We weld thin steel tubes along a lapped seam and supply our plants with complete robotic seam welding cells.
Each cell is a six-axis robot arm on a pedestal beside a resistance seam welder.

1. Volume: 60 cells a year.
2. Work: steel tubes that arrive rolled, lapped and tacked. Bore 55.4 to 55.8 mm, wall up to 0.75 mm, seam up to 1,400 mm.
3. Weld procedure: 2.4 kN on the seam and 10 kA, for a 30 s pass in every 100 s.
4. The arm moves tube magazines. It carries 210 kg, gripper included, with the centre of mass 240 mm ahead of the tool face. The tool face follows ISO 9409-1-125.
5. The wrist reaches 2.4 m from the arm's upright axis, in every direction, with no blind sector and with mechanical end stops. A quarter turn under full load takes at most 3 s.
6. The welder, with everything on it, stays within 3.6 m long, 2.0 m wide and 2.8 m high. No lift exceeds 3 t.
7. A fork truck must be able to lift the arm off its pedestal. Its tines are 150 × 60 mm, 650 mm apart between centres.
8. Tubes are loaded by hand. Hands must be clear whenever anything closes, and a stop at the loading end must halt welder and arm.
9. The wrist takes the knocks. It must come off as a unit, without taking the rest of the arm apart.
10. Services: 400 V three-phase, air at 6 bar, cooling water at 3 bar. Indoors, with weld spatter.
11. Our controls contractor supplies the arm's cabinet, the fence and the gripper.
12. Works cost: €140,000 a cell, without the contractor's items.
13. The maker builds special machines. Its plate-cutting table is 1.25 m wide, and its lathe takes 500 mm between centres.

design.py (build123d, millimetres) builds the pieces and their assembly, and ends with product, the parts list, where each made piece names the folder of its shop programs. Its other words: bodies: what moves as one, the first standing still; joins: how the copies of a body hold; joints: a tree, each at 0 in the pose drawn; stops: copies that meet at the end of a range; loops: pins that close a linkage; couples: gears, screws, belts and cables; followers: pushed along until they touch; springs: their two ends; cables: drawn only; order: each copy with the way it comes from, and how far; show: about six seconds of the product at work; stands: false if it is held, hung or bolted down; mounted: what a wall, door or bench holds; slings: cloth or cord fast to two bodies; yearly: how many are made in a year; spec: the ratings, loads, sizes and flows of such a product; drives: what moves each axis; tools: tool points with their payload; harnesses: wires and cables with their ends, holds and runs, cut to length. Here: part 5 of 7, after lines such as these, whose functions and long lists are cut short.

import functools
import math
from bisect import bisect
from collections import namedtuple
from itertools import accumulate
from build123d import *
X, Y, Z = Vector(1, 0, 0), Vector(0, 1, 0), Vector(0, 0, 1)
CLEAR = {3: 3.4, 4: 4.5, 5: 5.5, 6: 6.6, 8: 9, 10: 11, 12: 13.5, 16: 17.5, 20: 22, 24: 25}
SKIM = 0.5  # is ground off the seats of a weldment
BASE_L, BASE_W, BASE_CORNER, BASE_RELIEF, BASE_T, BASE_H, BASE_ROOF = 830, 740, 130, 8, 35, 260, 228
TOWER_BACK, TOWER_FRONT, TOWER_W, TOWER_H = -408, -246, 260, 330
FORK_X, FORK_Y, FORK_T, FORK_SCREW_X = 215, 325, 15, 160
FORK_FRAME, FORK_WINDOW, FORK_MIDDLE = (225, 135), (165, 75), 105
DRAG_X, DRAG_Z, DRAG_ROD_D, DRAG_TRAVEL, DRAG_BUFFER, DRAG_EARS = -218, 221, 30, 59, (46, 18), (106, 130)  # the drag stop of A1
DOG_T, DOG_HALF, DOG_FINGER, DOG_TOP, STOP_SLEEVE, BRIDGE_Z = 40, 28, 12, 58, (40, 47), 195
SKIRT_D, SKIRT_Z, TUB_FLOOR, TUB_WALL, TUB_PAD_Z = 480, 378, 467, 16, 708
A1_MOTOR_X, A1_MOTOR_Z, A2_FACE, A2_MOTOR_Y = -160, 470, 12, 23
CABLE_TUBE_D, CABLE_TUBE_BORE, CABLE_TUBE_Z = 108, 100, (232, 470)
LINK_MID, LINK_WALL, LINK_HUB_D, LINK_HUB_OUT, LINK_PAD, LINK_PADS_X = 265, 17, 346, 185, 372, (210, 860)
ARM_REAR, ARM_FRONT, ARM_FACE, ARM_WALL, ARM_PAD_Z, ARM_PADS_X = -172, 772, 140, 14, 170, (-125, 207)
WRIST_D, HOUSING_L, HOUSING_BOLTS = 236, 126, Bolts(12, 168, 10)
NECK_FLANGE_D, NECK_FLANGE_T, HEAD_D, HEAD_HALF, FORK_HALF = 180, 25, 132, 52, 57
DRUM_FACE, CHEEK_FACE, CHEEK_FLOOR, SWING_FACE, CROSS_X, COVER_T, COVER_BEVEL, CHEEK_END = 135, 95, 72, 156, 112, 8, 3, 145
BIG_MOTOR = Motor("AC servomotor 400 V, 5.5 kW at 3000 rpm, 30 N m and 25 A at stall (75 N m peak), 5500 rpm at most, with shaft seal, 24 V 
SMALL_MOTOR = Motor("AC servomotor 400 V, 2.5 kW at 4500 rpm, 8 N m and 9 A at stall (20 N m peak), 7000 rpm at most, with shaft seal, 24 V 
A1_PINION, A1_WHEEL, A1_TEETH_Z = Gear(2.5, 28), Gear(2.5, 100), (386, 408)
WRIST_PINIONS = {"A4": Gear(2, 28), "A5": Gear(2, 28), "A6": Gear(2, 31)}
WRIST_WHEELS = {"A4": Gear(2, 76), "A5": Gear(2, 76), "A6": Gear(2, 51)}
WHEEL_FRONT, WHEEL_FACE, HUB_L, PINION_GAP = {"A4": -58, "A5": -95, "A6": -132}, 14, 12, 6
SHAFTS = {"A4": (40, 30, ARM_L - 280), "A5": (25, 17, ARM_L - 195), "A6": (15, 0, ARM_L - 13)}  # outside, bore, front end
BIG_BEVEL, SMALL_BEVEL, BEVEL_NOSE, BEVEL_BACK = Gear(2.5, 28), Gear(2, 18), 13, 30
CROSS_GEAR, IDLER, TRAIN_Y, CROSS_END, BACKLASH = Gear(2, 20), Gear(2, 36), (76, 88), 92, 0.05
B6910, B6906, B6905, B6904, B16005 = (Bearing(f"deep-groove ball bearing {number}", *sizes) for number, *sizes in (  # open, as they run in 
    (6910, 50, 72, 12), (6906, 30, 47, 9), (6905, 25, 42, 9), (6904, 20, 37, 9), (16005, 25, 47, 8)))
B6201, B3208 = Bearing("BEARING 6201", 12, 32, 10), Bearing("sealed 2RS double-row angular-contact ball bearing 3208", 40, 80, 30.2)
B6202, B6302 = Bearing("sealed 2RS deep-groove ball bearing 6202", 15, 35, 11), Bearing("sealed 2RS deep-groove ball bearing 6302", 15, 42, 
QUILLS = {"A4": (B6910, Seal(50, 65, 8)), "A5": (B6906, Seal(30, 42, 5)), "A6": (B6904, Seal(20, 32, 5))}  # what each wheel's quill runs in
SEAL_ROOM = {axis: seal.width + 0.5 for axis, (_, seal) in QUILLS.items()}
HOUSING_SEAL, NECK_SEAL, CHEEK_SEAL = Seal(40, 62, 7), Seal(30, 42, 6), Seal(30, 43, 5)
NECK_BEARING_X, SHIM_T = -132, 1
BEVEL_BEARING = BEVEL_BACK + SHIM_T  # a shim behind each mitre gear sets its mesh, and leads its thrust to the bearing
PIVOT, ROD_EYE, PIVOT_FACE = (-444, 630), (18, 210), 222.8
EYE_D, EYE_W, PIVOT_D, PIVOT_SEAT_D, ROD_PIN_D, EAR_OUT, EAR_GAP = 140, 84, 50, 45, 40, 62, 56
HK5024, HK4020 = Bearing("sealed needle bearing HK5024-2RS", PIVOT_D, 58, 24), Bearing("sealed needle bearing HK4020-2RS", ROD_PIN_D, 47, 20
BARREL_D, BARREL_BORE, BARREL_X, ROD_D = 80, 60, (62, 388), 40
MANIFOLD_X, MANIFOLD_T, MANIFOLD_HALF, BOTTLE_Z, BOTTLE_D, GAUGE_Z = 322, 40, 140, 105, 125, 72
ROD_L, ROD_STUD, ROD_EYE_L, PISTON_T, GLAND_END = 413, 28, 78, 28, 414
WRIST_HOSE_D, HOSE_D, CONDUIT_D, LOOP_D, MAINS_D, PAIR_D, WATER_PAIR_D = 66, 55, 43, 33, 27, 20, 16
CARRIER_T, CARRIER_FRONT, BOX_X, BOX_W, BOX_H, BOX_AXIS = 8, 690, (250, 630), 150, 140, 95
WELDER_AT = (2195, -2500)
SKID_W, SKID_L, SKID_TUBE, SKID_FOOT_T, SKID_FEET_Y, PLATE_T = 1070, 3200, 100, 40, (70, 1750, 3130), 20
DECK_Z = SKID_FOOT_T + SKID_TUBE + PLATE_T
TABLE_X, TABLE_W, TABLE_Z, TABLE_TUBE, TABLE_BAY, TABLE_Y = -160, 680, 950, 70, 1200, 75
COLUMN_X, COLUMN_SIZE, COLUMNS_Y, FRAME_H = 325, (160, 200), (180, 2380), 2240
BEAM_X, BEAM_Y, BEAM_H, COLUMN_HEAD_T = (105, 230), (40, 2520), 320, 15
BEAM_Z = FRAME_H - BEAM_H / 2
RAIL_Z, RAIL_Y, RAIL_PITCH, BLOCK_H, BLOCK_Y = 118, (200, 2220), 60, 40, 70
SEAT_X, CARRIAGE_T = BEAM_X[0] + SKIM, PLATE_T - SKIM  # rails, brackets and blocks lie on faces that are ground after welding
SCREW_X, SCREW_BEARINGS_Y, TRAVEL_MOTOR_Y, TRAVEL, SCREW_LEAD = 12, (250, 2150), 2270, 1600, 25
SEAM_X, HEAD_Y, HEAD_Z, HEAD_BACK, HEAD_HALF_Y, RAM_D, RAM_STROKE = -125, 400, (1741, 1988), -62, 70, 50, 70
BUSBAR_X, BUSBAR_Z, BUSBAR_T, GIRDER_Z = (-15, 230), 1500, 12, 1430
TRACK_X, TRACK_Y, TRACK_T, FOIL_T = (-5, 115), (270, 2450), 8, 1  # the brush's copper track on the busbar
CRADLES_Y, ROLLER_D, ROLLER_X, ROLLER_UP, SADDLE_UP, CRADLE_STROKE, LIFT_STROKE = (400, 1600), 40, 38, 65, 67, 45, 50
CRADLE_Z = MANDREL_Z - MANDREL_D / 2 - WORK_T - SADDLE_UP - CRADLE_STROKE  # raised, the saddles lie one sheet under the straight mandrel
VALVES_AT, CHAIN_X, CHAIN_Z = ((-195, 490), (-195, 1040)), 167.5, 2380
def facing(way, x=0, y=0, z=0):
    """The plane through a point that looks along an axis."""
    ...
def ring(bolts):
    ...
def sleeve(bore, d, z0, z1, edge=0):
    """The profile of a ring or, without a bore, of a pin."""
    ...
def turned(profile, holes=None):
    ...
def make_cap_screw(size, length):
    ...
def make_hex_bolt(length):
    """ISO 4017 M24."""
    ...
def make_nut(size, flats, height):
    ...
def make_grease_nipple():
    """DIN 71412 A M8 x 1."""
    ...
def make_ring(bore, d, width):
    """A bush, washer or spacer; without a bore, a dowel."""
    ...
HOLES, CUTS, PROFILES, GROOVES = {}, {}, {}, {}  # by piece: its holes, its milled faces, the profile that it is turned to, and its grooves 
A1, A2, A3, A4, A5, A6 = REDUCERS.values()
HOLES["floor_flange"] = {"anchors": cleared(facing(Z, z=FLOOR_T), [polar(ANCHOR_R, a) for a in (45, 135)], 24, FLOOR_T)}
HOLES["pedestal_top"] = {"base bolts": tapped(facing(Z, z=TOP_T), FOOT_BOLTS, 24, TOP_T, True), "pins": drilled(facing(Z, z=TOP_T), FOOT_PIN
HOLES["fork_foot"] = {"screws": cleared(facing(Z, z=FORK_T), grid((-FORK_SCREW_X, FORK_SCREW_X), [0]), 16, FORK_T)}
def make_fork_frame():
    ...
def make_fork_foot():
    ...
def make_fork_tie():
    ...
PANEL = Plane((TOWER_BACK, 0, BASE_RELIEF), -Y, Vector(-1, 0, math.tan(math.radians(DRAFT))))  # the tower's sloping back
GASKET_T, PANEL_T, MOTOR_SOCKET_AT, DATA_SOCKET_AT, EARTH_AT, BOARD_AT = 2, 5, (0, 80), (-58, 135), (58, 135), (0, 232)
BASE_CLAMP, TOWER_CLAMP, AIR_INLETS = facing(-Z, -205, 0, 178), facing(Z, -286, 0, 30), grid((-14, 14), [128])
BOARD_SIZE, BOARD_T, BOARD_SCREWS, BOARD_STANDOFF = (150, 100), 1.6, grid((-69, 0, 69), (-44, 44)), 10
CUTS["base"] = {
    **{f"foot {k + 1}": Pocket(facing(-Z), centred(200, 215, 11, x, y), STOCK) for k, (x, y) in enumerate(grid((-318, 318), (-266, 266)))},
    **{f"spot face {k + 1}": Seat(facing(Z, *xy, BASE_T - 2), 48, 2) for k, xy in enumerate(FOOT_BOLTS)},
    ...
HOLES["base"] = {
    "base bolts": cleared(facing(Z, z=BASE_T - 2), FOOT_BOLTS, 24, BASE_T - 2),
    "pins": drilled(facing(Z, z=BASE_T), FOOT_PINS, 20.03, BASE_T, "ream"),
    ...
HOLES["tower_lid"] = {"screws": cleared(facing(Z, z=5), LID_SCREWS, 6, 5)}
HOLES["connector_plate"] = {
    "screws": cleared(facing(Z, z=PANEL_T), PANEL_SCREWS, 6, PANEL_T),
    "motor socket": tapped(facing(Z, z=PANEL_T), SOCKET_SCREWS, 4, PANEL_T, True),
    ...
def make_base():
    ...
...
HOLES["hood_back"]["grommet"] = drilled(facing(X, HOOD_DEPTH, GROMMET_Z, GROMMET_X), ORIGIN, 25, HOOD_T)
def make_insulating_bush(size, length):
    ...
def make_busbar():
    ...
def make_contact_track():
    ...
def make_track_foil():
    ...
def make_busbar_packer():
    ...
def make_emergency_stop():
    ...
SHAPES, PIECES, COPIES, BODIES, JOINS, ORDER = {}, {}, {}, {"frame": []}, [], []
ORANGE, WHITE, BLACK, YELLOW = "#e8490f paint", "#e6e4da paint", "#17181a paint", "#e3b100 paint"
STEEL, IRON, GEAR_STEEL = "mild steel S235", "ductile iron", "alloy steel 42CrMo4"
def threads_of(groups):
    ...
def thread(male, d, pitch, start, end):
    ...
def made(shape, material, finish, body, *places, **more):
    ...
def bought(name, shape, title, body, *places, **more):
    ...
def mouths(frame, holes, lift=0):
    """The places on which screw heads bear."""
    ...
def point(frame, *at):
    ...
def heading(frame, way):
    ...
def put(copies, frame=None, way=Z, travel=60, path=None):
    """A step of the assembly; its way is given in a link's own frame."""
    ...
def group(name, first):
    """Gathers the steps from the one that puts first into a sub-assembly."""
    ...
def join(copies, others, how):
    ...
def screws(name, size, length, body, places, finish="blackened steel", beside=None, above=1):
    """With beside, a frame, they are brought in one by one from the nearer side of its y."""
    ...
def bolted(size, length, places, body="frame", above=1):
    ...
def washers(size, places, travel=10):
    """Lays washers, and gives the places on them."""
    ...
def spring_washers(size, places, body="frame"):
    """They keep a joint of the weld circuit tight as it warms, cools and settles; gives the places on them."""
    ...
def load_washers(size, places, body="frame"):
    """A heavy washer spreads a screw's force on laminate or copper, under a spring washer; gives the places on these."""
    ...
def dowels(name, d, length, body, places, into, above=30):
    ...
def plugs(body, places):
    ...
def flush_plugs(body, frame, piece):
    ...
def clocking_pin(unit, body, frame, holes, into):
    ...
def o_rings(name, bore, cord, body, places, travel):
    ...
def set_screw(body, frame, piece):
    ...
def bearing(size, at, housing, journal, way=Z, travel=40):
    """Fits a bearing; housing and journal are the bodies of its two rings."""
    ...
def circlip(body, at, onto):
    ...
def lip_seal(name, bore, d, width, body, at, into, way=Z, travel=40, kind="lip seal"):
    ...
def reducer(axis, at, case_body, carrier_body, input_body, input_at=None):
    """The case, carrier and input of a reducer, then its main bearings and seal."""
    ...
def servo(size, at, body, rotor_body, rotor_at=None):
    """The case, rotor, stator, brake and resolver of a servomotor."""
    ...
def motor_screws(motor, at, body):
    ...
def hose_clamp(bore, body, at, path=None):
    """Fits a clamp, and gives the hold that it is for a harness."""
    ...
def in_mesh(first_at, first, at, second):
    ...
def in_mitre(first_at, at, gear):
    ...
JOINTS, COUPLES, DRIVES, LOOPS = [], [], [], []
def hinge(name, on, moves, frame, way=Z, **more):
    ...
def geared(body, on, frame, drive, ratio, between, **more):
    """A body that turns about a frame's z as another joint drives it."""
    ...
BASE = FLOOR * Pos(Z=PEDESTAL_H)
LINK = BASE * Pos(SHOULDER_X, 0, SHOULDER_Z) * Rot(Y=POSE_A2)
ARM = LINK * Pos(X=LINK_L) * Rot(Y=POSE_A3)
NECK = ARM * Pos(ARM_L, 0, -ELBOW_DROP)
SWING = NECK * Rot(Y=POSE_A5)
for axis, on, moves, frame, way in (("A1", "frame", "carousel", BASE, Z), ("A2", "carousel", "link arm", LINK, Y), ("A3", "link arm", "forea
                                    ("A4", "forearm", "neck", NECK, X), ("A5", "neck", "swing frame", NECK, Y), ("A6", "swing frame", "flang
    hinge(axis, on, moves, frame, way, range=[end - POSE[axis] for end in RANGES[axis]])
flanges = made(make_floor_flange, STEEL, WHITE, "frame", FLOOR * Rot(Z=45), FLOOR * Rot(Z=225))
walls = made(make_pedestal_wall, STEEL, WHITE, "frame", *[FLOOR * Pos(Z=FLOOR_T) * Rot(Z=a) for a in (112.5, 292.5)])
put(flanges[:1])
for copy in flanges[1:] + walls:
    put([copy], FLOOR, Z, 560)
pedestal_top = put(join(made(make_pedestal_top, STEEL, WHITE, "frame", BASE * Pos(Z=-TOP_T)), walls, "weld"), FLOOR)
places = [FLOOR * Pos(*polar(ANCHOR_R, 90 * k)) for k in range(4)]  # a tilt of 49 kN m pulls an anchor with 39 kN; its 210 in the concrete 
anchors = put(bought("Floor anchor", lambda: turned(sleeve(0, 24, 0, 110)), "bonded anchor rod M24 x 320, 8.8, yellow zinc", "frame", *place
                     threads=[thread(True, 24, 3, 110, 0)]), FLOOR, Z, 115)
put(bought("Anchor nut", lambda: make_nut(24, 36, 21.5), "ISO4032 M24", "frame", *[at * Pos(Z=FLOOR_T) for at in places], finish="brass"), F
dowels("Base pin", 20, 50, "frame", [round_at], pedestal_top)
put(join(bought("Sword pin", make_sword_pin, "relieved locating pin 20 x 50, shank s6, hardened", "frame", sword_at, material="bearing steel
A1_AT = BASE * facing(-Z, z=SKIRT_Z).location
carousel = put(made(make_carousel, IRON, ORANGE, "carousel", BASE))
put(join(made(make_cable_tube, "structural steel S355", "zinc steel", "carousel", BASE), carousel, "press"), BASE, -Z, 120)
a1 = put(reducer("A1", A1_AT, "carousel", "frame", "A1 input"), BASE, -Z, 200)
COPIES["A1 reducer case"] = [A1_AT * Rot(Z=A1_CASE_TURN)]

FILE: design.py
*places, ahead = mouths(COPIES["A1 reducer case"][0], case_holes(A1))
screws("A1 case screw", 16, 100, "carousel", places, ORANGE)
stop_sleeve = put(made(make_stop_sleeve, GEAR_STEEL, ORANGE, "carousel", ahead), ahead)
screws("Stop sleeve screw", 16, 130, "carousel", [ahead * Pos(Z=30)], ORANGE)
base = put(made(make_base, IRON, BLACK, "frame", BASE))
lip_seal("Cable tube seal", CABLE_TUBE_D, 130, 8, "frame", BASE * CUTS["base"]["seal seat"].on.location, base)
flush_plugs("frame", BASE, "base")
clocking_pin(A1, "frame", BASE, HOLES["base"]["reducer pin"], base)
# The stop sleeve drags the dog along its rod, and the dog meets a buffer at 187 degrees either way.
DRAG, DOG = BASE * facing(Y, DRAG_X, 0, DRAG_Z).location, BASE * facing(X, DRAG_X - DOG_T / 2, 0, DRAG_Z).location
dog = put(made(make_drag_dog, GEAR_STEEL, "blackened steel", "drag dog", DOG), BASE, Z, 120)
drag_buffers = put(bought("Drag buffer", lambda: make_ring(DRAG_ROD_D - 1, *DRAG_BUFFER), f"polyurethane buffer ring {DRAG_ROD_D - 1} x {DRAG_BUFFER[0]} x {DRAG_BUFFER[1]}", "frame",
                          *[DRAG * Rot(X=turn) * Pos(Z=DRAG_TRAVEL + DOG_HALF) for turn in (0, 180)], material="TPU", finish="#e9dfd0 plastic", flexible=True), BASE, Z, 120)
join(drag_buffers, put(made(make_drag_rod, GEAR_STEEL, "blackened steel", "frame", DRAG), DRAG, Z, 270), "press")
set_screw("frame", BASE, "base")
JOINTS.append({"name": "drag stop", "type": "slide", "on": "frame", "moves": "drag dog", "at": DRAG.position, "axis": heading(DRAG, Z), "range": [-DRAG_TRAVEL, DRAG_TRAVEL], "holds_by": "load"})
STOPS = [{"joint": "drag stop", "at": end, "between": dog + [ring_buffer]} for end, ring_buffer in zip((DRAG_TRAVEL, -DRAG_TRAVEL), drag_buffers)]
HOLDS = {"base": hose_clamp(MAINS_D, "frame", BASE * BASE_CLAMP.location), "pair": hose_clamp(PAIR_D, "frame", BASE * TOWER_CLAMP.location, [Z * 30, X * -200])}
put(group("base", base), BASE, -Z, 200)
screws("A1 output screw", 16, 60, "frame", mouths(BASE, HOLES["base"]["reducer screws"]))
put(group("column", carousel), BASE, Z, 100)
put(bought("Base bolt", lambda: make_hex_bolt(65), "ISO4017 M24x65", "frame", *washers(24, mouths(BASE, HOLES["base"]["base bolts"]), 200), finish="blackened steel"), BASE, Z, 200)
A1_MOTOR = BASE * facing(-Z, A1_MOTOR_X, 0, A1_MOTOR_Z).location * Rot(Z=-90)
at = in_mesh(A1_AT, A1_WHEEL, A1_MOTOR, A1_PINION)
MOTORS = {"A1": put(servo("Main", A1_MOTOR, "carousel", "A1 rotor", at))}
a1_pinion = put(made(make_a1_pinion, GEAR_STEEL, "ground steel", "A1 rotor", at), at)
set_screw("A1 rotor", at, "a1_pinion")
put(group("A1 motor", MOTORS["A1"]), BASE, Z, 480)
motor_screws(BIG_MOTOR, A1_MOTOR, "carousel")
geared("A1 input", "carousel", A1_AT, "A1", A1.ratio, [a1[2], a1[1]], unit=True)
geared("A1 rotor", "carousel", A1_MOTOR, "A1 input", -A1_WHEEL.teeth / A1_PINION.teeth, a1_pinion + [a1[2]])
plugs("carousel", mouths(BASE, HOLES["carousel"]["oil plug"]))

# A2
A2_AT, A2_MOTOR = BASE * SHOULDER_RIGHT.offset(A2_FACE).location, BASE * SHOULDER_RIGHT.offset(-A2_MOTOR_Y).location * Rot(Z=180)


def buffers(body, frame, seats):
    for seat in seats:
        put(bought("Stop buffer", make_buffer, "polyurethane stop buffer 36 x 26, stud M8", body, frame * seat.location, material="TPU", finish="#e9dfd0 plastic",
                   threads=[thread(True, 8, 1.25, 0, -12)]), frame * seat.location, Z, 14)


buffers("carousel", BASE, A2_BUFFERS)
plugs("carousel", mouths(BASE, HOLES["carousel"]["A2 oil plugs"]))
a2 = put(reducer("A2", A2_AT, "carousel", "link arm", "A2 rotor"), A2_AT, Z, 180)
screws("A2 case screw", 12, 80, "carousel", mouths(A2_AT, case_holes(A2)), ORANGE)
link_arm = put(made(make_link_arm, IRON, ORANGE, "link arm", LINK))
clocking_pin(A2, "link arm", LINK, HOLES["link_arm"]["A2 pin"], link_arm)
clocking_pin(A3, "link arm", LINK, HOLES["link_arm"]["A3 pin"], link_arm)
for side, outward in enumerate((Y, -Y)):
    put(join(bought("Vent plug", lambda: turned(sleeve(0, 8.06, -10, 0, 0.3)), "expanding sealing plug 8", "link arm", *[LINK * facing(outward, x, -LINK_VENT_FACES[x][side], z).location for x, z in LINK_VENTS],
                    material=STEEL, finish=ORANGE), link_arm, "press"), LINK, outward, 20)
put(group("link arm", link_arm), LINK, -Y, 200)
COPIES["A2 reducer carrier"] = [LINK * facing(-Y, y=-A2_FACE).location]
screws("A2 output screw", 20, 100, "link arm", mouths(COPIES["A2 reducer carrier"][0], output_holes(A2)))
MOTORS["A2"] = put(servo("Main", A2_MOTOR, "carousel", "A2 rotor", A2_MOTOR * Rot(Z=180)), BASE, Y, 320)
motor_screws(BIG_MOTOR, A2_MOTOR, "carousel")
geared("A2 rotor", "carousel", A2_AT, "A2", -A2.ratio, [a2[2], a2[1]], unit=True)

# A3
A3_AT, A3_MOTOR = ARM * facing(-Y, y=-ARM_FACE).location, ARM * facing(-Y, y=ARM_FACE).location * Rot(Z=90)
forearm = put(made(make_forearm, "aluminium A356", ORANGE, "forearm", ARM))
buffers("forearm", ARM, A3_BUFFERS)
flush_plugs("forearm", ARM, "forearm")
lip_seal("A3 input seal", A3.bore, 68, 8, "forearm", ARM * CUTS["forearm"]["A3 seal"].on.location, forearm)
a3 = put(reducer("A3", A3_AT, "forearm", "link arm", "A3 rotor"), A3_AT, Z, 350)
COPIES["A3 reducer carrier"] = [LINK * ELBOW_RIGHT.offset(ARM_FACE).location]
screws("A3 case screw", 12, 60, "forearm", mouths(A3_AT, case_holes(A3)), ORANGE)
put(group("forearm", forearm), ARM, Y, 200)
screws("A3 output screw", 16, 60, "link arm", mouths(LINK, HOLES["link_arm"]["A3 output"]), ORANGE)
MOTORS["A3"] = put(servo("Main", A3_MOTOR, "forearm", "A3 rotor", A3_MOTOR * Rot(Z=-90)), ARM, Y, 80)
motor_screws(BIG_MOTOR, A3_MOTOR, "forearm")
geared("A3 rotor", "forearm", A3_AT, "A3", A3.ratio, [a3[2], a3[1]], unit=True)
at = ARM * on_a4(X, ARM_FRONT).location
housing = put(made(make_wrist_housing, "aluminium A356", ORANGE, "forearm", at), at)
flush_plugs("forearm", at, "wrist_housing")
screws("Wrist housing screw", 10, 40, "forearm", mouths(at, HOLES["wrist_housing"]["screws"]))
lip_seal("Shaft seal", *HOUSING_SEAL, "forearm", at * Pos(Z=HOUSING_SEAL_Z), housing, Z, 130)

# The spur wheels at the forearm's rear
wheels, seat, held_in, held_by = {}, ARM * CUTS["forearm"]["bearing seat"].on.location, "forearm", forearm
for axis, shape in (("A4", make_a4_wheel), ("A5", make_a5_wheel), ("A6", make_a6_wheel)):
    (size, seal), at = QUILLS[axis], ARM * on_a4(-X, WHEEL_FRONT[axis]).location
    lip_seal(f"{axis} quill seal", *seal, held_in, seat * Pos(Z=-SEAL_ROOM[axis]), held_by, Z, 150)
    wheels[axis] = put(made(shape, GEAR_STEEL, "ground steel", f"{axis} shaft", at))
    outer, inner = bearing(size, seat, held_in, f"{axis} shaft", -Z)
    join(outer, held_by, "press")
    join(inner, wheels[axis], "press")
    if axis == "A6":
        put(join(bought("Cup plug", make_cup_plug, f"cup plug DIN 443 {TAIL_BORE}", "A6 shaft", at * facing(-Z, z=TAIL_Z + B6905.width - 1).location, material="steel DC01", finish="zinc steel"), wheels[axis], "press"), at)
        tail_ring, inner = bearing(B6905, at * Pos(Z=TAIL_Z), "forearm", "A6 shaft")
        join(inner, wheels[axis], "press")
    put(group(f"{axis} wheel", wheels[axis]), at, Z, 150)
    seat, held_in, held_by = at * Pos(Z=WHEEL_L + 1), f"{axis} shaft", wheels[axis]

# The wrist is built on a bench, with its three shafts. The neck's gears are packed with grease; the cheek's gears share the oil of the A6 reducer.
ALONG, BACKWARD, NECK_RIGHT = ARM * on_a4(X, 0).location, NECK * facing(-X).location, NECK * facing(-Y).location
SWING_RIGHT, SWING_AHEAD = SWING * facing(-Y).location, SWING * facing(X, CROSS_X).location
A4_AT, A5_AT, A6_AT = ALONG * Pos(Z=ARM_FRONT + HOUSING_L), SWING_RIGHT * Pos(Z=-HEAD_HALF - A5.height), SWING * facing(X, SWING_FACE).location
A5_BEVEL = in_mitre(BACKWARD, NECK * facing(Y).location, BIG_BEVEL)
CROSS_1 = in_mitre(BACKWARD, NECK_RIGHT, SMALL_BEVEL)
IDLER_AT = in_mesh(CROSS_1, CROSS_GEAR, SWING_RIGHT * Pos(X=CROSS_X / 2), IDLER)
CROSS_2 = in_mesh(IDLER_AT, IDLER, SWING_RIGHT * Pos(X=CROSS_X), CROSS_GEAR)

A6_BEVEL = in_mitre(CROSS_2, SWING_AHEAD, SMALL_BEVEL)
HARDENED = dict(material="case-hardening steel 16MnCr5", finish="ground steel")


def small_bevel(body, at):
    return bought("A6 bevel gear", make_small_bevel, "mitre gear module 2, 18 teeth, bore 15 with two flats", body, at, **HARDENED)


def shim(body, at):
    return bought("Bevel shim", lambda: turned(sleeve(15.1, 21, 0, SHIM_T)), f"shim ring DIN 988 15 x 21 x {SHIM_T}, picked for the backlash", body, at * Pos(Z=BEVEL_BACK), material="spring steel", finish="ground steel")


def drive_shaft(axis, shape, end, into, travel, steady=None):
    """Slides a shaft in from behind, with its spline and its steadies."""
    body = f"{axis} shaft"
    grade = f"42CrMo4 +QT, {'tube' if SHAFTS[axis][1] else 'bar'} ground to h6"
    copies = put(join(made(shape, GEAR_STEEL, "ground steel", body, ALONG, grade=grade), into, "press"))
    put(join(made(end, GEAR_STEEL, "ground steel", body, ALONG, grade=grade), copies, "weld"), ALONG, -Z, 10)
    if steady:
        put(join(made(steady, "phosphor bronze", "bronze", body, *[ALONG * Pos(Z=x) for x in STEADIES_X[axis]]), copies, "glue"), ALONG, Z, 960)
    put(group(body, copies), NECK, -X, travel)
    return copies


neck = put(made(make_wrist_neck, IRON, ORANGE, "neck", NECK))
clocking_pin(A4, "neck", NECK, HOLES["wrist_neck"]["A4 pin"], neck)
bevel_pinion = put(bought("A5 bevel pinion", make_bevel_pinion, "mitre pinion module 2.5, 28 teeth, hollow shank", "A5 shaft", BACKWARD, **HARDENED))
outer, inner = bearing(B3208, BACKWARD * Pos(Z=-NECK_BEARING_X), "neck", "A5 shaft", Z, 110)
join(outer, neck, "press")
nose_outer, nose_inner = bearing(B6202, BACKWARD * Pos(Z=BEVEL_BEARING), "A5 shaft", "A6 shaft", -Z)
join(inner + nose_outer, bevel_pinion, "press")
put(group("A5 pinion", bevel_pinion), NECK, -X, 230)
put(made(make_bearing_spacer, "structural steel S355", "ground steel", "neck", BACKWARD), NECK, -X, 90)
a4 = put(reducer("A4", A4_AT, "forearm", "neck", "A4 shaft"), NECK, -X)
screws("A4 output screw", 10, 40, "neck", mouths(NECK, HOLES["wrist_neck"]["A4 output"]), ORANGE, NECK)
shafts = {"A5": drive_shaft("A5", make_a5_shaft, make_a5_spline, bevel_pinion, 130, make_a5_steady), "A6": drive_shaft("A6", make_a6_shaft, make_a6_spline, nose_inner, 1330, make_shaft_steady),
          "A4": drive_shaft("A4", make_a4_shaft, make_a4_spline, [a4[2]], 1100)}
put(shim("A6 shaft", BACKWARD), NECK, path=[X * 22, Y * 90])
bevels = put(join(small_bevel("A6 shaft", BACKWARD), shafts["A6"], "press"), NECK, path=[X * 22, Y * 90])
swing = put(made(make_swing_frame, "aluminium A356", ORANGE, "swing frame", SWING), SWING, X, 260)
clocking_pin(A5, "neck", NECK, HOLES["wrist_neck"]["A5 pin"], neck)
flush_plugs("swing frame", SWING, "swing_frame")
# A cross shaft goes in with its mitre gear and inner bearing. The outer one locates it: between shoulder and retainer, and between collar and gear.
# Where the first one crosses from the neck to the cheek, each has a lip seal.
train = []
for body, at, frame_at, inner_body, inner_housing in (("first cross shaft", CROSS_1, SWING_RIGHT, "neck", neck), ("second cross shaft", CROSS_2, SWING_RIGHT * Pos(X=CROSS_X), "swing frame", swing)):
    cross_shaft = put(made(make_cross_shaft, GEAR_STEEL, "ground steel", body, at))
    outer, inner = bearing(B6302, at * Pos(Z=BEVEL_BEARING), inner_body, body, -Z)
    join(outer, inner_housing, "press")
    join(inner, cross_shaft, "press")
    put(shim(body, at), at, -Z)
    bevels = bevels + put(join(small_bevel(body, at), cross_shaft, "press"), at, -Z)
    put(group(body, cross_shaft), at, Z, 100)
    if inner_body == "neck":
        lip_seal("Neck seal", *NECK_SEAL, "neck", at * facing(-Z, z=HEAD_HALF - 0.5).location, neck, -Z, 60)
        lip_seal("Cheek seal", *CHEEK_SEAL, "swing frame", at * Pos(Z=FORK_HALF + 0.5), swing, Z, 60)
    outer, inner = bearing(B16005, at * Pos(Z=CROSS_BEARING), "swing frame", body)
    join(outer, swing, "press")
    join(inner, cross_shaft, "press")
    put(made(make_bearing_retainer, STEEL, "blackened steel", "swing frame", frame_at * Pos(Z=CHEEK_FLOOR)), at)
    bolted(5, 12, mouths(frame_at * Pos(Z=CHEEK_FLOOR), HOLES["bearing_retainer"]["screws"]), "swing frame", 30)
    train += put(made(make_cross_gear, GEAR_STEEL, "ground steel", body, at), at)
    circlip(body, at * Pos(Z=TRAIN_Y[1]), cross_shaft)
idler_pin = dowels("Idler pin", 12, 30, "swing frame", [IDLER_AT * Pos(Z=FORK_HALF + 1)], swing)
idler = put(made(make_idler, GEAR_STEEL, "ground steel", "idler", IDLER_AT), IDLER_AT)
outer, inner = bearing(B6201, IDLER_AT * Pos(Z=IDLER_BEARING), "idler", "swing frame")
join(outer, idler, "press")
join(inner, idler_pin, "press")
at = SWING_RIGHT * Pos(Z=CHEEK_FACE)
put(made(make_gear_cover, "aluminium 6061-T6", ORANGE, "swing frame", at), at)
screws("Gear cover screw", 6, 16, "swing frame", mouths(at, HOLES["gear_cover"]["screws"]))
a5 = put(reducer("A5", A5_AT, "swing frame", "neck", "A5 input", A5_BEVEL * Rot(X=180) * Pos(Z=-HEAD_HALF - A5.height)))
COPIES["A5 reducer carrier"] = [NECK_RIGHT * Pos(Z=-HEAD_HALF - A5.height)]
bevel_wheel = put(join(bought("A5 bevel wheel", make_bevel_wheel, "mitre gear module 2.5, 28 teeth, splined", "A5 input", A5_BEVEL, **HARDENED), [a5[2]], "press"), NECK, -Y)
put(group("A5 gearing", a5), NECK, Y, 130)
screws("A5 output screw", 10, 110, "neck", mouths(COPIES["A5 reducer carrier"][0], output_holes(A5)))
at = SWING * facing(Y, y=HEAD_HALF + A5.height).location
put(made(make_drum_cover, "aluminium 6061-T6", ORANGE, "swing frame", at), at)
screws("Drum cover screw", 8, 45, "swing frame", mouths(at, HOLES["drum_cover"]["screws"]), ORANGE)
plugs("swing frame", mouths(at, HOLES["drum_cover"]["oil plug"]))
dowels("A6 case pin", 8, 16, "swing frame", mouths(SWING, HOLES["swing_frame"]["A6 pins"], -8), swing)
a6 = put(reducer("A6", A6_AT, "swing frame", "flange", "A6 input", A6_BEVEL * Pos(Z=SWING_FACE - CROSS_X)))
bevels = bevels + put(join(small_bevel("A6 input", A6_BEVEL), [a6[2]], "press"), SWING, -X)
put(group("A6 gearing", a6), SWING, X)
screws("A6 case screw", 8, 40, "swing frame", mouths(A6_AT, case_holes(A6)), ORANGE)  # 17 deep in the casting, whose thread bears 50 kN against a preload of 32
FLANGE = A6_AT * Pos(Z=A6.height)
tool_flange = put(made(make_tool_flange, GEAR_STEEL, "blackened steel", "flange", FLANGE), FLANGE)
screws("Tool flange screw", 8, 25, "flange", mouths(FLANGE, HOLES["tool_flange"]["screws"]))
dowels(f"Clocking pin {A6.pin.d}", A6.pin.d, A6.pin.length, "flange", [FLANGE * Pos(A6.pin.r, 0, -A6.pin.length / 2)], tool_flange)
put(group("wrist", neck), ARM, X, 1080)  # the splines enter one after the other: A4, A5, A6
screws("A4 case screw", 10, 50, "forearm", mouths(A4_AT, case_holes(A4)), ORANGE, NECK)
geared("A4 shaft", "forearm", ALONG, "A4", A4.ratio, [a4[2], a4[1]], unit=True)
geared("A5 input", "neck", A5_BEVEL, "A5", -A5.ratio, [a5[2], a5[0]], unit=True)
geared("A5 shaft", "forearm", ALONG, "A5 input", 1, bevel_pinion + bevel_wheel)
geared("A6 input", "swing frame", A6_BEVEL, "A6", A6.ratio, [a6[2], a6[1]], unit=True)
geared("second cross shaft", "swing frame", CROSS_2, "A6 input", -1, bevels[2:])
geared("idler", "swing frame", IDLER_AT, "second cross shaft", -CROSS_GEAR.teeth / IDLER.teeth, idler + train[1:])
geared("first cross shaft", "swing frame", CROSS_1, "idler", -IDLER.teeth / CROSS_GEAR.teeth, train[:1] + idler)
geared("A6 shaft", "forearm", ALONG, "first cross shaft", 1, bevels[:2])

# The motors at the forearm's rear
pinion_pins = dowels("Pinion pin", B6201.bore, 36, "forearm", mouths(ARM, HOLES["forearm"]["pinion pins"], -24), forearm, 130)
dowels("Motor plate pin", 8, 24, "forearm", mouths(ARM, HOLES["forearm"]["plate pins"], -12), forearm)
at = ARM * Plane((ARM_REAR, 0, 0), -Y, -X).location
join(tail_ring, put(made(make_motor_plate, "aluminium 6061-T6", ORANGE, "forearm", at), at), "press")
screws("Motor plate screw", 8, 30, "forearm", mouths(at, HOLES["motor_plate"]["screws"]))
plugs("forearm", mouths(at, HOLES["motor_plate"]["oil plugs"]))
MOTOR_AT = {"A1": A1_MOTOR, "A2": A2_MOTOR, "A3": A3_MOTOR}

for (axis, shape, turn), (y, z) in zip((("A4", make_a4_pinion, 90), ("A5", make_a5_pinion, 90), ("A6", make_a6_pinion, 0)), MOTOR_CENTRES):
    MOTOR_AT[axis] = ARM * facing(X, MOTOR_FACE, y, z).location * Rot(Z=turn)
    at = in_mesh(ALONG, WRIST_WHEELS[axis], MOTOR_AT[axis], WRIST_PINIONS[axis])
    MOTORS[axis] = put(servo("Wrist", MOTOR_AT[axis], "forearm", f"{axis} rotor", at))
    gear = put(made(shape, GEAR_STEEL, "ground steel", f"{axis} rotor", at), at)
    set_screw(f"{axis} rotor", at, f"{axis.lower()}_pinion")
    if axis != "A6":
        outer, inner = bearing(B6201, at * Pos(Z=PINION_END - B6201.width), f"{axis} rotor", "forearm")
        join(outer, gear, "press")
        join(inner, [pinion_pins[axis == "A5"]], "press")
    put(group(f"{axis} motor", MOTORS[axis]), ARM, -X, 150)
    motor_screws(SMALL_MOTOR, MOTOR_AT[axis], "forearm")
    geared(f"{axis} rotor", "forearm", at, f"{axis} shaft", -WRIST_WHEELS[axis].teeth / WRIST_PINIONS[axis].teeth, gear + wheels[axis])
# Each rating is the lesser of the reducer's and of 85% of the motor's times the ratio. A6 runs with A4 too
for axis, rated, peak, speed, coupled in (("A1", 4900, 9800, 123, {}), ("A2", 6800, 15000, 115, {}), ("A3", 4900, 9800, 112, {}),
                                          ("A4", 1400, 2800, 179, {}), ("A5", 1400, 2800, 172, {"with": "A4"}), ("A6", 800, 1600, 219, {"with": "A5"})):
    DRIVES.append({"joint": axis, "by": MOTORS[axis][:2], "rated": rated, "peak": peak, "speed": speed, "brake": True, **coupled})

# Counterbalance. The gas is charged to 120 bar, and oil is filled to 140 bar with the link arm upright
# At A2 = -5 the rod is out by 253 and pulls with 28.9 kN (184 bar) on a lever of 201. That takes 5800 of the 10,940 N m that the arm and 210 kg, 240 ahead of the flange, ask,
# and leaves the drive 5140 of its 6800. The rod eye's needle bearings bear three times that pull.
EYE_AT = LINK * Pos(ROD_EYE[0], -LINK_MID, ROD_EYE[1])
reach = (BASE.inverse() * EYE_AT).position - Vector(PIVOT[0], -LINK_MID, PIVOT[1])
BALANCER = BASE * Pos(PIVOT[0], -LINK_MID, PIVOT[1]) * Rot(Y=-math.degrees(math.atan2(reach.Z, reach.X)))
BARREL = BALANCER * Plane.YZ.location
ROD = BARREL * Pos(Z=reach.length - ROD_EYE_L - ROD_L)


def bush(name, d, width, body, at, into):
    return put(join(bought(name, lambda: make_ring(d + 0.1, d + 2 * BUSH_WALL + 0.07, width), f"bronze bush {d} x {d + 2 * BUSH_WALL} x {width}", body, at, material="phosphor bronze",
                           finish="bronze"), into, "press"), at, Z, width + 5)


def needle_bearings(size, piece, width, body, at, into):
    """One in each end of an eye, with a grease nipple between them. They run on a case-hardened, ground pin."""
    for end in (at * facing(-Z, z=size.width).location, at * Pos(Z=width - size.width)):
        put(join(bought(f"Needle bearing {size.bore}", lambda: make_ring(size.bore + 0.04, size.outside + 0.06, size.width), size.title, body, end, material="bearing steel 100Cr6",
                        finish="ground steel"), into, "press"), end, Z, size.width + 5)
    mouth = mouths(at, HOLES[piece]["nipple"])[0]
    put(bought("Grease nipple", make_grease_nipple, "grease nipple DIN 71412 A M8 x 1", body, mouth, finish="zinc steel", threads=[thread(True, 8, 1, 0, -5.5)]), mouth, Z, 10)


at = BALANCER * facing(-Y, y=EYE_W / 2).location
eye = put(made(make_balancer_eye, "structural steel S355", BLACK, "balancer", at))
barrel = put(join(made(make_balancer_barrel, "structural steel S355", BLACK, "balancer", BARREL), eye, "weld"), BARREL)
MANIFOLD = BARREL * facing(-Z, z=MANIFOLD_X + MANIFOLD_T).location
o_rings("Manifold O-ring", MANIFOLD_RING, O_RING_CORD, "balancer", [BARREL * Pos(Z=x) for x in MANIFOLD_RINGS_X], 80)
put(join(made(make_manifold, "structural steel S355", BLACK, "balancer", MANIFOLD), barrel, "press"), BARREL, Z, 80)
needle_bearings(HK5024, "balancer_eye", EYE_W, "balancer", at, eye)
rod = put(made(make_balancer_rod, "steel C45", "chrome", "balancer rod", ROD))
piston = put(made(make_balancer_piston, "cast iron", "cast iron", "balancer rod", ROD), ROD, -Z)
put(bought("Piston seal", lambda: make_ring(52, BARREL_BORE + 1.2, 6), "piston seal 60 x 52 x 6, 400 bar", "balancer rod", ROD * Pos(Z=PISTON_SEAL_Z), material="rubber NBR", finish="black rubber"), ROD, -Z)
put(group("piston rod", rod), ROD, Z, 340)
o_rings("Gland O-ring", O_RING_BORE, O_RING_CORD, "balancer", [BARREL * Pos(Z=BARREL_X[1] - O_RING_ROOM / 2)], 260)
gland = put(made(make_balancer_gland, "steel C45", BLACK, "balancer", BARREL))
lip_seal("Rod seal", ROD_D, 50, 8, "balancer", BARREL * facing(-Z, z=BARREL_X[1] + 8).location, gland, kind="400 bar hydraulic rod seal with back-up ring")
put(join(bought("Gland bush", lambda: make_ring(ROD_D + 0.08, GLAND_BUSH.outside + 0.07, GLAND_BUSH.width), GLAND_BUSH.title, "balancer", BARREL * Pos(Z=GLAND_END - GLAND_BUSH.width),
                material="phosphor bronze", finish="bronze"), gland, "press"), BARREL)
put(group("gland", gland), BARREL, Z, 260)
put(join(bought("Rod bellows", make_rod_bellows, "rod bellows 40 x 64 x 80 with clip", "balancer", BARREL * Pos(Z=GLAND_END), material="rubber CR", finish="black rubber"), gland, "press"), BARREL, Z, 220)
at = BALANCER * facing(-Y, reach.length, ROD_EYE_W / 2).location
needle_bearings(HK4020, "rod_eye", ROD_EYE_W, "balancer rod", at, put(made(make_rod_eye, "steel C45", BLACK, "balancer rod", at), BARREL))
put(bought("Accumulator", make_accumulator, "diaphragm accumulator 0.95 litre, 300 bar", "balancer", *mouths(MANIFOLD, HOLES["manifold"]["accumulators"]), finish=BLACK, grams=4200,
           threads=[thread(True, 18, 1.5, 0, -12)]), BARREL, -Z, 14)
gauge_at, valve_at = sorted(mouths(MANIFOLD, HOLES["manifold"]["gauge and valve"]), key=lambda at: -at.position.Z)
put(bought("Pressure gauge", make_gauge, "pressure gauge 63, 0 to 400 bar, back entry", "balancer", gauge_at, finish="stainless steel", grams=180, threads=[thread(True, 12, 1.5, 0, -10)])
    + bought("Fill valve", make_fill_valve, "oil filling valve 400 bar with cap", "balancer", valve_at, finish="yellow plastic", grams=60, threads=[thread(True, 12, 1.5, 0, -10)]), gauge_at)
at = mouths(BARREL, HOLES["balancer_barrel"]["vent"])[0]
put(bought("Breather", make_breather, "breather filter M5 with cap", "balancer", at, finish="yellow plastic", grams=15, threads=[thread(True, 5, 0.8, 0, -6)]), at, Z, 10)
for end in ("plug 1", "plug 2"):
    plugs("balancer", mouths(MANIFOLD, HOLES["manifold"][end]))
put(group("counterbalance", eye), BALANCER, path=[X * -120, Y * -200])
at = BASE * PIVOT_RIGHT.offset(PIVOT_FACE).location
put(join(made(make_pivot_pin, HARDENED["material"], "ground steel", "carousel", at), carousel, "press"), at, Z, 130)
put(made(make_pivot_cap, STEEL, "zinc steel", "carousel", at * Pos(Z=JOURNAL_L)), at)
screws("Pin screw", 8, 20, "carousel", mouths(at * Pos(Z=JOURNAL_L), HOLES["pivot_cap"]["screws"]))
at = LINK * EAR_RIGHT.offset(LINK_MID + EAR_OUT).location
put(made(make_rod_pin, HARDENED["material"], "blackened steel", "link arm", at), at, Z, 170)
screws("Pin screw", 8, 20, "link arm", mouths(at, HOLES["rod_pin"]["screws"]))
hinge("balancer", "carousel", "balancer", BALANCER, Y)
drawn_out = reach.length - ROD_EYE_L - ROD_L - PISTON_T - BARREL_X[0]
JOINTS.append({"name": "balancer rod", "type": "slide", "on": "balancer", "moves": "balancer rod", "at": ROD.position, "axis": heading(ROD, Z), "range": [-drawn_out, 256 - drawn_out]})
LOOPS.append({"between": ["balancer rod", "link arm"], "at": EYE_AT.position, "axis": heading(LINK, Y)})

# Fork pockets
for side in (1, -1):
    at = BASE * Pos(0, side * FORK_Y, BASE_T)
    foot = put(made(make_fork_foot, STEEL, "#8f9894 paint", "frame", at))
    frames = put(join(made(make_fork_frame, STEEL, "#8f9894 paint", "frame", *[at * facing(X, x - FORK_T / 2, 0, FORK_T).location for x in (-FORK_X, FORK_X)]), foot, "weld"), at)
    put(join(made(make_fork_tie, STEEL, "#8f9894 paint", "frame", at * Pos(Z=FORK_MIDDLE - FORK_WINDOW[1] / 2 - 8)), frames, "weld"), at, Z, 140)
    put(group(f"fork pocket {'left' if side > 0 else 'right'}", foot), at, Y * side, 200)
    put(bought("Fork pocket screw", lambda: make_cap_screw(16, 35), "ISO4762 M16x35", "frame", *mouths(at, HOLES["fork_foot"]["screws"]), finish="blackened steel"), at, path=[Z * 110, Y * side * 300])

# Connector plate with the resolver board
PLATE = BASE * PANEL.offset(0.8 * GASKET_T).location  # the gasket is squeezed by a fifth
PLATE_FACE, BOARD = PLATE * Pos(Z=PANEL_T), PLATE * Pos(*BOARD_AT, -BOARD_STANDOFF) * Rot(Y=180)
put(made(make_plate_gasket, "rubber NBR", "black rubber", "frame", BASE * PANEL.location), PLATE)
connector_plate = put(made(make_connector_plate, STEEL, "zinc steel", "frame", PLATE))
motor_socket = put(bought("Motor socket", make_motor_socket, "bulkhead connector 24B, six motor modules, 40 A 690 V", "frame", PLATE_FACE, finish="zinc steel", grams=420), PLATE)
bolted(4, 10, mouths(PLATE, HOLES["connector_plate"]["motor socket"], 4))
data_socket = put(bought("Data socket", make_data_socket, "M23 panel socket, 6 poles", "frame", PLATE_FACE * Pos(*DATA_SOCKET_AT), finish="nickel", grams=60,
                         threads=[thread(True, 20, 1, 0, -10)]), PLATE)
air_inlets = put(bought("Air fitting", lambda: make_fitting(14), "bulkhead push-in fitting 10, M14 x 1", "frame", *[PLATE_FACE * Pos(*xy) for xy in AIR_INLETS], finish="nickel", grams=35,
                        threads=[thread(True, 14, 1, 0, -14)]), PLATE)
earth_stud = screws("Earth stud", 8, 25, "frame", [PLATE * facing(-Z, *EARTH_AT).location], "brass")
put(bought("Earth nut", lambda: make_nut(8, 13, 6.8), "ISO4032 M8", "frame", PLATE_FACE * Pos(*EARTH_AT), finish="brass"), PLATE)
put(bought("Board stand-off", make_standoff, "hexagon stand-off M3 x 10", "frame", *[BOARD * Pos(*xy, -BOARD_STANDOFF) for xy in BOARD_SCREWS], material="brass C360", finish="brass",
           threads=[thread(True, 3, 0.5, 0, -5), thread(False, 3, 0.5, BOARD_STANDOFF, 3)]), BOARD)
board = put(made(make_resolver_board, "FR4", "green plastic", "frame", BOARD), BOARD)
bolted(3, 6, [BOARD * Pos(*xy, BOARD_T) for xy in BOARD_SCREWS])
PLATE_STEPS = group("connector plate", connector_plate)

def hose_swivel(body, at):
    put(bought("Hose swivel", make_hose_swivel, f"ball-joint conduit holder {WRIST_HOSE_D}", body, at, material="PA6", finish="black plastic"), at)
    bolted(6, 12, [at * Pos(*xy, 6) for xy in ring(SWIVEL_BOLTS)], body)


# Holders of the cable set and the hose package
BRACKET, CARRIER, TWIN, TOOL = BASE * Pos(Z=TUB_PAD_Z + CARRIER_T), ARM * Pos(Z=ARM_PAD_Z + CARRIER_T), BASE * SKIRT_PAD.location, FLANGE * Pos(Z=FLANGE_ARM_T)
cable_bracket = put(made(make_cable_bracket, STEEL, "zinc steel", "carousel", BRACKET * Pos(Z=-CARRIER_T)), BASE, -X, 300)
bolted(10, 20, [BRACKET * Pos(*xy) for xy in BRACKET_SCREWS], "carousel")
HOLDS["trunk"] = hose_clamp(CONDUIT_D, "carousel", BRACKET * Pos(*TRUNK_CLAMP_AT))
HOLDS["rear"] = hose_clamp(HOSE_D, "carousel", BRACKET * Pos(*REAR_CLAMP_AT))
twin = put(bought("Twin holder", make_twin_holder, f"hinged twin conduit clamp {CONDUIT_D} and {HOSE_D}", "carousel", TWIN, material="PA6", finish="black plastic"), TWIN)
bolted(8, 20, mouths(BASE, HOLES["carousel"]["hose holder"], 8), "carousel")
for name, (_, height) in zip(("inner twin", "outer twin"), TWIN_HOLDER):
    HOLDS[name] = {"by": twin[0], "at": point(TWIN, 0, 0, height), "along": heading(TWIN, X)}
for name, x in zip(("lower", "upper"), LINK_PADS_X):
    HOLDS[name] = hose_clamp(HOSE_D, "link arm", LINK * facing(-Y, x, -LINK_PAD).location)
HOLDS["hub"] = hose_clamp(CONDUIT_D, "link arm", LINK * HUB_PAD.location)
HOLDS["recess"] = hose_clamp(CONDUIT_D, "link arm", LINK * RECESS_PAD.location)
carrier = put(made(make_hose_carrier, STEEL, BLACK, "forearm", CARRIER * Pos(Z=-CARRIER_T)), ARM)
bolted(10, 25, [CARRIER * Pos(*xy) for xy in CARRIER_SCREWS], "forearm")
for name, (bore, x, y) in CARRIER_CLAMPS.items():
    HOLDS[name] = hose_clamp(bore, "forearm", ARM * Plane((x, y, ARM_PAD_Z), Y, -Z).location)
put(bought("Return box", make_return_box, f"spring return unit for conduit {WRIST_HOSE_D}", "forearm", CARRIER, finish="black plastic", grams=4200), ARM)
media_block = put(bought("Media block", make_media_block, "distributor block, two air lines in and four out", "forearm", CARRIER, finish=BLACK, grams=3400), ARM, Y)
bolted(8, 16, [CARRIER * Pos(*xy, CLAMP_FOOT) for xy in BOX_SCREWS + MEDIA_SCREWS], "forearm")
hose_swivel("forearm", CARRIER * Pos(*HOSE_OUT_AT))
put(join(made(make_flange_arm, "aluminium 6061-T6", "aluminium", "flange", FLANGE), tool_flange, "clamp"), TOOL)
bolted(6, 35, mouths(FLANGE, HOLES["flange_arm"]["screw"]), "flange")
hose_swivel("flange", TOOL * Pos(*SWIVEL_AT))
at, title = TOOL * Pos(*COUPLING_AT), "multi-coupling for the tool, with dust cover"
put(bought("Tool coupling", make_tool_coupling, title, "flange", at, finish=BLACK, grams=1500) + bought("Coupling cover", make_coupling_cover, title, "flange", at, finish="#d8344a plastic", grams=120), TOOL, -Y)
bolted(6, 16, mouths(FLANGE, HOLES["flange_arm"]["coupling"], 6), "flange")
put(PLATE_STEPS, PLATE)
bolted(6, 16, mouths(PLATE, HOLES["connector_plate"]["screws"]))
put(made(make_tower_lid, STEEL, BLACK, "frame", BASE * Pos(Z=TOWER_H)), BASE, -X, 300)
bolted(6, 16, mouths(BASE * Pos(Z=TOWER_H), HOLES["tower_lid"]["screws"]))

# ---------------------------------------------------------------- the welder's assembly
WELDER, BLUE, GREY = Pos(*WELDER_AT), "#1d2a78 paint", "#b9bcb8 paint"
ELECTRODE_COPPER = "CuCr1Zr CW106C, aged, ISO 5182 A2/2"


def placed(x=0, y=0, z=0, way=Z):
    return WELDER * facing(way, x, y, z).location


def welded(shape, places, onto, way=Z, travel=60, finish=WHITE, body="frame"):
    """Pieces that are set against others and welded: onto has a list of those for each."""
    copies = put(made(shape, STEEL, finish, body, *places), *((WELDER, way, travel) if onto else ()))
    for copy, others in zip(copies, onto):
        join([copy], others, "weld")
    return copies


def air_valve(at):
    valve = put(bought("Air valve", make_air_valve, "5/2 solenoid valve G1/4, 24 V 3 W", "frame", at, finish=GREY, grams=450), at)
    bolted(6, 16, [at * Pos(*xy, 6) for xy in VALVE_SCREWS])
    return valve[0]


# Skid
RAIL_X, TUBE_Z = (SKID_W - SKID_TUBE) / 2, SKID_FOOT_T + SKID_TUBE / 2
skid = welded(make_skid_rail, [placed(-RAIL_X, 0, TUBE_Z, Y)], [])
skid_ties = welded(make_skid_tie, [placed(SKID_TUBE - SKID_W / 2, y, TUBE_Z, X) for y in (50, 1275, 2380, SKID_L - 50)], [skid] * 4, X)
rails = skid + welded(make_skid_rail, [placed(RAIL_X, 0, TUBE_Z, Y)], [skid_ties], X)
for side, rail in zip((-1, 1), rails):
    feet_at = [placed(side * SKID_W / 2, y) * Rot(Z=90 - 90 * side) for y in SKID_FEET_Y]
    feet = welded(make_skid_foot, feet_at, [[rail]] * 3, X * side, 250)
    welded(make_foot_gusset, [at * facing(-Y, 0, y, SKID_FOOT_T).location for at in feet_at for y in (-50, 62)], [[foot, rail] for foot in feet for _ in range(2)], X * side)
decks = [welded(shape, [placed(z=DECK_Z - PLATE_T)], [rails])[0] for shape in (make_front_deck, make_rear_deck)]
put(group("skid", skid), WELDER)
valves = [air_valve(placed(*xy, DECK_Z)) for xy in VALVES_AT]

# Table
portals = []
for y in LEGS_Y:
    bay = [welded(make_table_rail, [placed(x, y - TABLE_BAY + TABLE_TUBE / 2, z, Y) for z in heights], [[leg]] * 2, Y) for x, leg in zip(LEGS_X, portals[-1])] if portals else [[], []]
    heights = (LEG_Z + TABLE_TUBE / 2, TABLE_Z - PLATE_T - TABLE_TUBE / 2)
    left = welded(make_table_leg, [placed(LEGS_X[0], y, LEG_Z)], [bay[0]] if portals else [], Y)
    ties = welded(make_table_tie, [placed(LEGS_X[0] + TABLE_TUBE / 2, y, z, X) for z in heights], [left] * 2, Y, 100)
    portals.append(left + welded(make_table_leg, [placed(LEGS_X[1], y, LEG_Z)], [ties + bay[1]], Y, 100))
legs = [leg for portal in portals for leg in portal]
welded(make_table_pad, [placed(x, y, DECK_Z + PLATE_T / 2) * Rot(180 * (y == LEGS_Y[2]), 180 * (x == LEGS_X[1]), 0) * Pos(Z=-PLATE_T / 2) for y in LEGS_Y for x in LEGS_X], [[leg] for leg in legs], -Z)
table_top = welded(make_table_top, [placed(z=TABLE_Z - PLATE_T)], [legs], finish="ground steel")
slot_rails = [placed(SEAM_X + x, 0, TABLE_Z) for x in (-SLOT_RAIL_X, SLOT_RAIL_X)]
put(bought("Slot rail", make_slot_rail, "steel T-slot rail 42 x 32, slot 14", "frame", *slot_rails, material="steel C45", finish="ground steel"), WELDER)
put(bought("T-nut", make_t_nut, "T-slot nut DIN 508 14, M8", "frame", *[slot_rails[1] * Pos(Y=y + T_NUT_Y) for y in CRADLES_Y], material="steel C45", finish="zinc steel",
           threads=[thread(False, 8, 1.25, 28, 11)]), WELDER, -Y, CRADLES_Y[1])
bolted(6, 25, [at * Pos(0, y, 10) for at in slot_rails for y in SLOT_SCREWS_Y], above=SLOT_RAIL[1])

# Cradles. The tube comes rolled, lapped and tacked, and is pushed on over the mandrel's free end. The rollers centre it, and it is turned until its lap lies under the wheel.
# Each saddle then pinches the wall straight under the mandrel, which hangs 10 low without them: that holds the tube from turning, and carries the wheel's 2.7 kN without bending the wall.
# Two nuts on each cylinder's tail rod end the stroke; they are set for the sheet and locked.
lift_cylinders = []

for name, y in zip(("near cradle", "far cradle"), CRADLES_Y):
    at, title = placed(SEAM_X, y, TABLE_Z), f"five-stage tandem air cylinder 40 x {LIFT_STROKE}, stroke set by nuts, long non-rotating rod, end switch, 3500 N at 6 bar"
    unit = put(bought("Lift cylinder", make_lift_cylinder, title, "frame", at * Pos(Z=-PLATE_T), finish="aluminium", grams=2350, threads=threads_of([LIFT_HOLES]))
               + bought("Lift piston", make_lift_piston, title, name, at * Pos(Z=-PLATE_T), finish="chrome", grams=1700,
                        threads=[thread(True, 16, 2, CRADLE_Z - TABLE_Z + PLATE_T, CRADLE_Z - TABLE_Z + PLATE_T + 24), thread(True, 16, 1.5, LIFT_TAIL, LIFT_TAIL + 30)])
               + bought("Stroke nuts", make_stroke_nuts, title, name, at * Pos(Z=-PLATE_T - LIFT_L - CRADLE_STROKE - 2 * STROKE_NUT_T),
                        finish="zinc steel", grams=72, threads=[thread(False, 16, 1.5, 0, 2 * STROKE_NUT_T)]), WELDER, -Z, 1100)
    bolted(8, 35, [at * Pos(*xy) for xy in LIFT_SCREWS])
    put(made(make_fixture_post, STEEL, "blackened steel", "frame", *[at * Pos(*xy) for xy in POSTS]), WELDER)
    put(bought("Rail spacer", lambda: make_ring(CLEAR[8], 30, POST_H - SLOT_RAIL[1]), "steel spacer 9 x 30 x 13", "frame", at * Pos(SLOT_RAIL_X, T_NUT_Y, SLOT_RAIL[1]), material=STEEL, finish="zinc steel"), WELDER)
    z = POST_H
    for shape, material, finish, thickness in ((make_fixture_base, STEEL, "zinc steel", FIXTURE_T), (make_fixture_packer, "phenolic laminate", "black plastic", PACKER_T),
                                               (make_fixture_guide, "phosphor bronze", "bronze", GUIDE_T), (make_fixture_cap, STEEL, "zinc steel", GUIDE_CAP_T)):
        put(made(shape, material, finish, "frame", at * Pos(Z=z)), WELDER, Z, 260)
        z += thickness
    bolted(12, 80, [at * Pos(*xy, POST_H + FIXTURE_T) for xy in POSTS])
    bolted(8, 45, mouths(at * Pos(Z=POST_H), HOLES["fixture_base"]["T-nut"]))
    bolted(10, 100, [at * Pos(*xy, z) for xy in GUIDE_SCREWS])
    at = placed(SEAM_X, y + CRADLE_W / 2, CRADLE_Z, -Y)
    put(made(make_cradle_block, STEEL, "zinc steel", name, at), WELDER)
    back, front, top = at * Rot(Y=180), at * Pos(Z=CRADLE_W), placed(SEAM_X, y, CRADLE_Z + CRADLE_BLOCK_H)
    put(made(make_cradle_saddle, "phenolic laminate", "#6b625a plastic", name, top), WELDER)
    bolted(4, 35, mouths(top, HOLES["cradle_saddle"]["screws"]), name, 8)
    cheek = put(made(make_cradle_cheek, STEEL, "zinc steel", name, back), back)
    bolted(6, 20, mouths(back, HOLES["cradle_cheek"]["screws"]), name)
    dowels("Roller pin", 12, 45, name, [at * Pos(x, ROLLER_UP, 0.5 - CRADLE_T) for x in (-ROLLER_X, ROLLER_X)], cheek)
    for side, x in (("left", -ROLLER_X), ("right", ROLLER_X)):
        put(made(make_cradle_roller, "phenolic laminate", "#6b625a plastic", f"{name} {side} roller", at * Pos(x, ROLLER_UP, 0.2)), at)
        hinge(f"{name} {side} roller", name, f"{name} {side} roller", at * Pos(x, ROLLER_UP))
    put(made(make_cradle_cheek, STEEL, "zinc steel", name, front), front)
    bolted(6, 20, mouths(front, HOLES["cradle_cheek"]["screws"]), name)
    JOINTS.append({"name": name, "type": "slide", "on": "frame", "moves": name, "at": point(WELDER, SEAM_X, y, TABLE_Z), "axis": Z, "range": [0, CRADLE_STROKE]})
    STOPS.append({"joint": name, "at": CRADLE_STROKE, "between": [unit[2], unit[0]]})
    DRIVES.append({"joint": name, "by": unit[:2], "rated": 3150, "peak": 3500, "speed": 100})
    lift_cylinders += unit[:1]
at = placed(SEAM_X, CRADLES_Y[0], TABLE_Z + POST_H + FIXTURE_T)
put(bought("Ball knob", make_ball_knob, "handle M8 with ball knob 28", "frame", at * Pos(*KNOB_AT), finish="black plastic", grams=65, threads=[thread(True, 8, 1.25, 0, -12)]), WELDER, Z, 14)
STATION_FOOT, title = at * Pos(*STATION_AT), "two-hand control station, 24 V, two guarded buttons and an emergency stop with two break contacts, ready wired"
station = put(bought("Station box", make_station_box, title, "frame", STATION_FOOT, material="PC", finish="black plastic", grams=150)
              + bought("Station lid", make_station_lid, title, "frame", STATION_FOOT, material="PC", finish="#c9c6b2 plastic", grams=140)
              + bought("Station emergency stop", make_emergency_stop, title, "frame", STATION_FOOT * Pos(0, STATION_STOP_Y, STATION[2]), material="PA6", finish="#b3202a plastic", grams=60)
              + bought("Two-hand button", make_guarded_button, title, "frame", *[STATION_FOOT * Pos(0, y, STATION[2]) for y in TWO_HAND_Y], material="PA6", finish="black plastic", grams=50), WELDER)
bolted(5, 12, [STATION_FOOT * Pos(*xy, 4) for xy in STATION_SCREWS], above=STATION[2])
put(group("table", legs[:1]), WELDER, Z, 100)
bolted(16, 40, washers(16, [placed(*xy, LEG_Z) for xy in DECK_SCREWS[:4]]))

# Columns and beam
girder = welded(make_girder, [placed(GIRDER_X, COLUMNS_Y[0] + COLUMN_SIZE[1] / 2, GIRDER_Z, Y)], [])
for y, outward in zip(COLUMNS_Y, (-Y, Y)):
    column = welded(make_column, [placed(COLUMN_X, y, LEG_Z)], [girder], outward)
    foot = welded(make_column_foot, [placed(COLUMN_X, y, DECK_Z)], [column], -Z)
    welded(make_column_gusset, [placed(COLUMN_FACE + COLUMN_SIZE[0], y + v, LEG_Z, -Y) for v in (-68, 80)], [foot + column] * 2, X, 150)
    welded(make_column_cap, [placed(COLUMN_X, y, FRAME_H - 10)], [column])
    welded(make_column_head, [placed(BEAM_X[1], y, BEAM_Z, X)], [column], -X)
put(group("columns", girder), WELDER)
for y in COLUMNS_Y:
    bolted(16, 40, washers(16, mouths(placed(COLUMN_X, y, DECK_Z), HOLES["column_foot"]["screws"])))
    stay, flanges = welded(make_table_stay, [placed(COLUMN_FACE, y + STAY_Y + STAY_T, TABLE_Z, -Y)], [], finish="ground steel"), {}
    for flange, shape, along, up in (("foot", make_stay_foot, -X, Z), ("back", make_stay_back, Z, -X)):
        flanges[flange] = WELDER * Plane((COLUMN_FACE, y + STAY_Y - STAY_FLANGE[0] / 2, TABLE_Z), along, up).location
        welded(shape, [flanges[flange]], [stay], -Y, finish="ground steel")
    put(group(f"stay at {y}", stay), WELDER)
    for flange, at in flanges.items():
        bolted(8, 16, mouths(at, HOLES[f"stay_{flange}"]["screws"]), above=180)
BEAM = placed(BEAM_X[0], 0, BEAM_Z, X)
beam = welded(make_beam_front, [BEAM], [])
chords = welded(make_beam_chord, [placed(z=z) for z in (FRAME_H - BEAM_H, FRAME_H - 12)], [beam] * 2, X)
welded(make_beam_end, [placed(0, y, BEAM_Z, -Y) for y in (BEAM_Y[0] + 42, BEAM_Y[1] - 30)], [chords] * 2, X, 120)
beam_back = welded(make_beam_back, [placed(BEAM_X[1] - PLATE_T, 0, BEAM_Z, X)], [chords], X)
put(group("beam", beam), WELDER, -X)
bolted(16, 35, [at for y in COLUMNS_Y for at in mouths(placed(BEAM_X[1], y, BEAM_Z, X), HOLES["column_head"]["screws"])])

# Busbar
put(made(make_busbar_packer, "phenolic laminate", "#8a7355 plastic", "frame", placed(z=BUSBAR_Z - PACKER_H)), WELDER, -X, 120)
busbar, at = put(made(make_busbar, "aluminium 6061-T6", "aluminium", "frame", placed(z=BUSBAR_Z))), placed(z=SHOE_Z - TRACK_T)
put(bought("Track foil", make_track_foil, f"copper-clad aluminium strip {TRACK_X[1] - TRACK_X[0]} x {FOIL_T}, laid in contact paste", "frame", at * Pos(Z=-FOIL_T), material="aluminium 1050-H14", finish="copper"), WELDER)
track = put(made(make_contact_track, "copper", "copper", "frame", at, grade="Cu-ETP R300, hard-drawn bar"), WELDER)
bolted(10, 25, spring_washers(10, mouths(at, HOLES["contact_track"]["screws"])))
put(group("busbar", busbar), WELDER, -X, 400)
put(bought("Busbar insulator", lambda: make_insulating_bush(8, BUSBAR_T - 0.5), "insulating flanged bush M8", "frame", *mouths(placed(z=BUSBAR_Z), HOLES["busbar"]["bushes"]),
           material="phenolic laminate", finish="#5a1d14 plastic"), WELDER, Z, 20)
bolted(8, 50, load_washers(8, mouths(placed(z=BUSBAR_Z), HOLES["busbar"]["bushes"], 3)))  # 18 N m: 11 kN, 44 MPa on the laminate

# Travel
title = f"profile rail 25, {RAIL_Y[1] - RAIL_Y[0]} long, with two carriages, 26.5 kN each"
for z in (-RAIL_Z, RAIL_Z):
    at = placed(SEAT_X, 0, BEAM_Z + z, -X)
    _, *blocks = put(bought("Guide rail", make_guide_rail, title, "frame", at, finish="ground steel", grams=6500)
                     + bought("Guide block", make_guide_block, title, "carriage", *[at * Pos(X=HEAD_Y + y) for y in (-BLOCK_Y, BLOCK_Y)], finish="ground steel", grams=510, threads=threads_of([BLOCK_HOLES])), at)
    places = mouths(at, RAIL_HOLES)
    bolted(6, 25, places[8:], above=2 * BLOCK_H)
    bolted(6, 25, places[:8], above=2 * BLOCK_H)
    ORDER[-1]["aside"] = {block: Y * 600 for block in blocks}
limit_switches = put(bought("Limit switch", make_limit_switch, "inductive limit switch, 10 mm range, 24 V, break contact", "frame", *[placed(BEAM_X[0], y, BEAM_Z + LIMIT_Z, -X) for y in LIMITS_Y],
                            material="PBT-GF30", finish="yellow plastic", grams=110), WELDER, -X)
bolted(4, 12, mouths(BEAM, HOLES["beam_front"]["limit switches"], 5))
CARRIAGE, SCREW = placed(SEAT_X - BLOCK_H + SKIM, HEAD_Y, BEAM_Z, -X), placed(SCREW_X, 0, BEAM_Z, Y)
carriage = welded(make_carriage_plate, [CARRIAGE], [], finish=BLUE, body="carriage")
welded(make_nut_bracket, [SCREW * Pos(Z=HEAD_Y + y - BRACKET_T / 2) for y in (-NUT_BRACKET_Y, NUT_BRACKET_Y)], [carriage] * 2, -X, finish=BLUE, body="carriage")
put(group("carriage", carriage), WELDER, -X)
bolted(6, 30, mouths(CARRIAGE, HOLES["carriage_plate"]["blocks"]), "carriage")
at, title = SCREW * Pos(Z=HEAD_Y + NUT_BRACKET_Y + BRACKET_T / 2), f"ball screw and nut 25 x {SCREW_LEAD}, 12 kN"
ball_screw = put(bought("Ball screw", make_ball_screw, title, "travel rotor", SCREW, finish="ground steel", grams=7400)
                 + bought("Ball nut", make_ball_nut, title, "carriage", at, finish="ground steel", grams=480), WELDER, path=[Y * 330, X * -250])
bolted(6, 25, mouths(at, NUT_HOLES), "carriage")
# Each bearing lies between a shoulder of the screw and one of its bracket; the brackets are pushed together in their holes' play.
for name, y, outward in zip(("near", "far"), SCREW_BEARINGS_Y, (-Y, Y)):
    at = placed(SCREW_X, y, BEAM_Z, outward) * Rot(X=180) * Pos(Z=-BRACKET_T)
    bracket = put(made(make_screw_bracket, STEEL, "blackened steel", "frame", at))
    outer, inner = bearing(B6004, at * Pos(Z=BRACKET_T - B6004.width), "frame", "travel rotor")
    join(outer, bracket, "press")
    join(inner, ball_screw[:1], "press")
    buffers("frame", at, [Plane(hole) for hole in HOLES["screw_bracket"]["buffers"].at])
    put(group(f"{name} screw bearing", bracket), at, path=[Z * -80, X * -200])
    bolted(10, 30, mouths(at, HOLES["screw_bracket"]["screws"]))
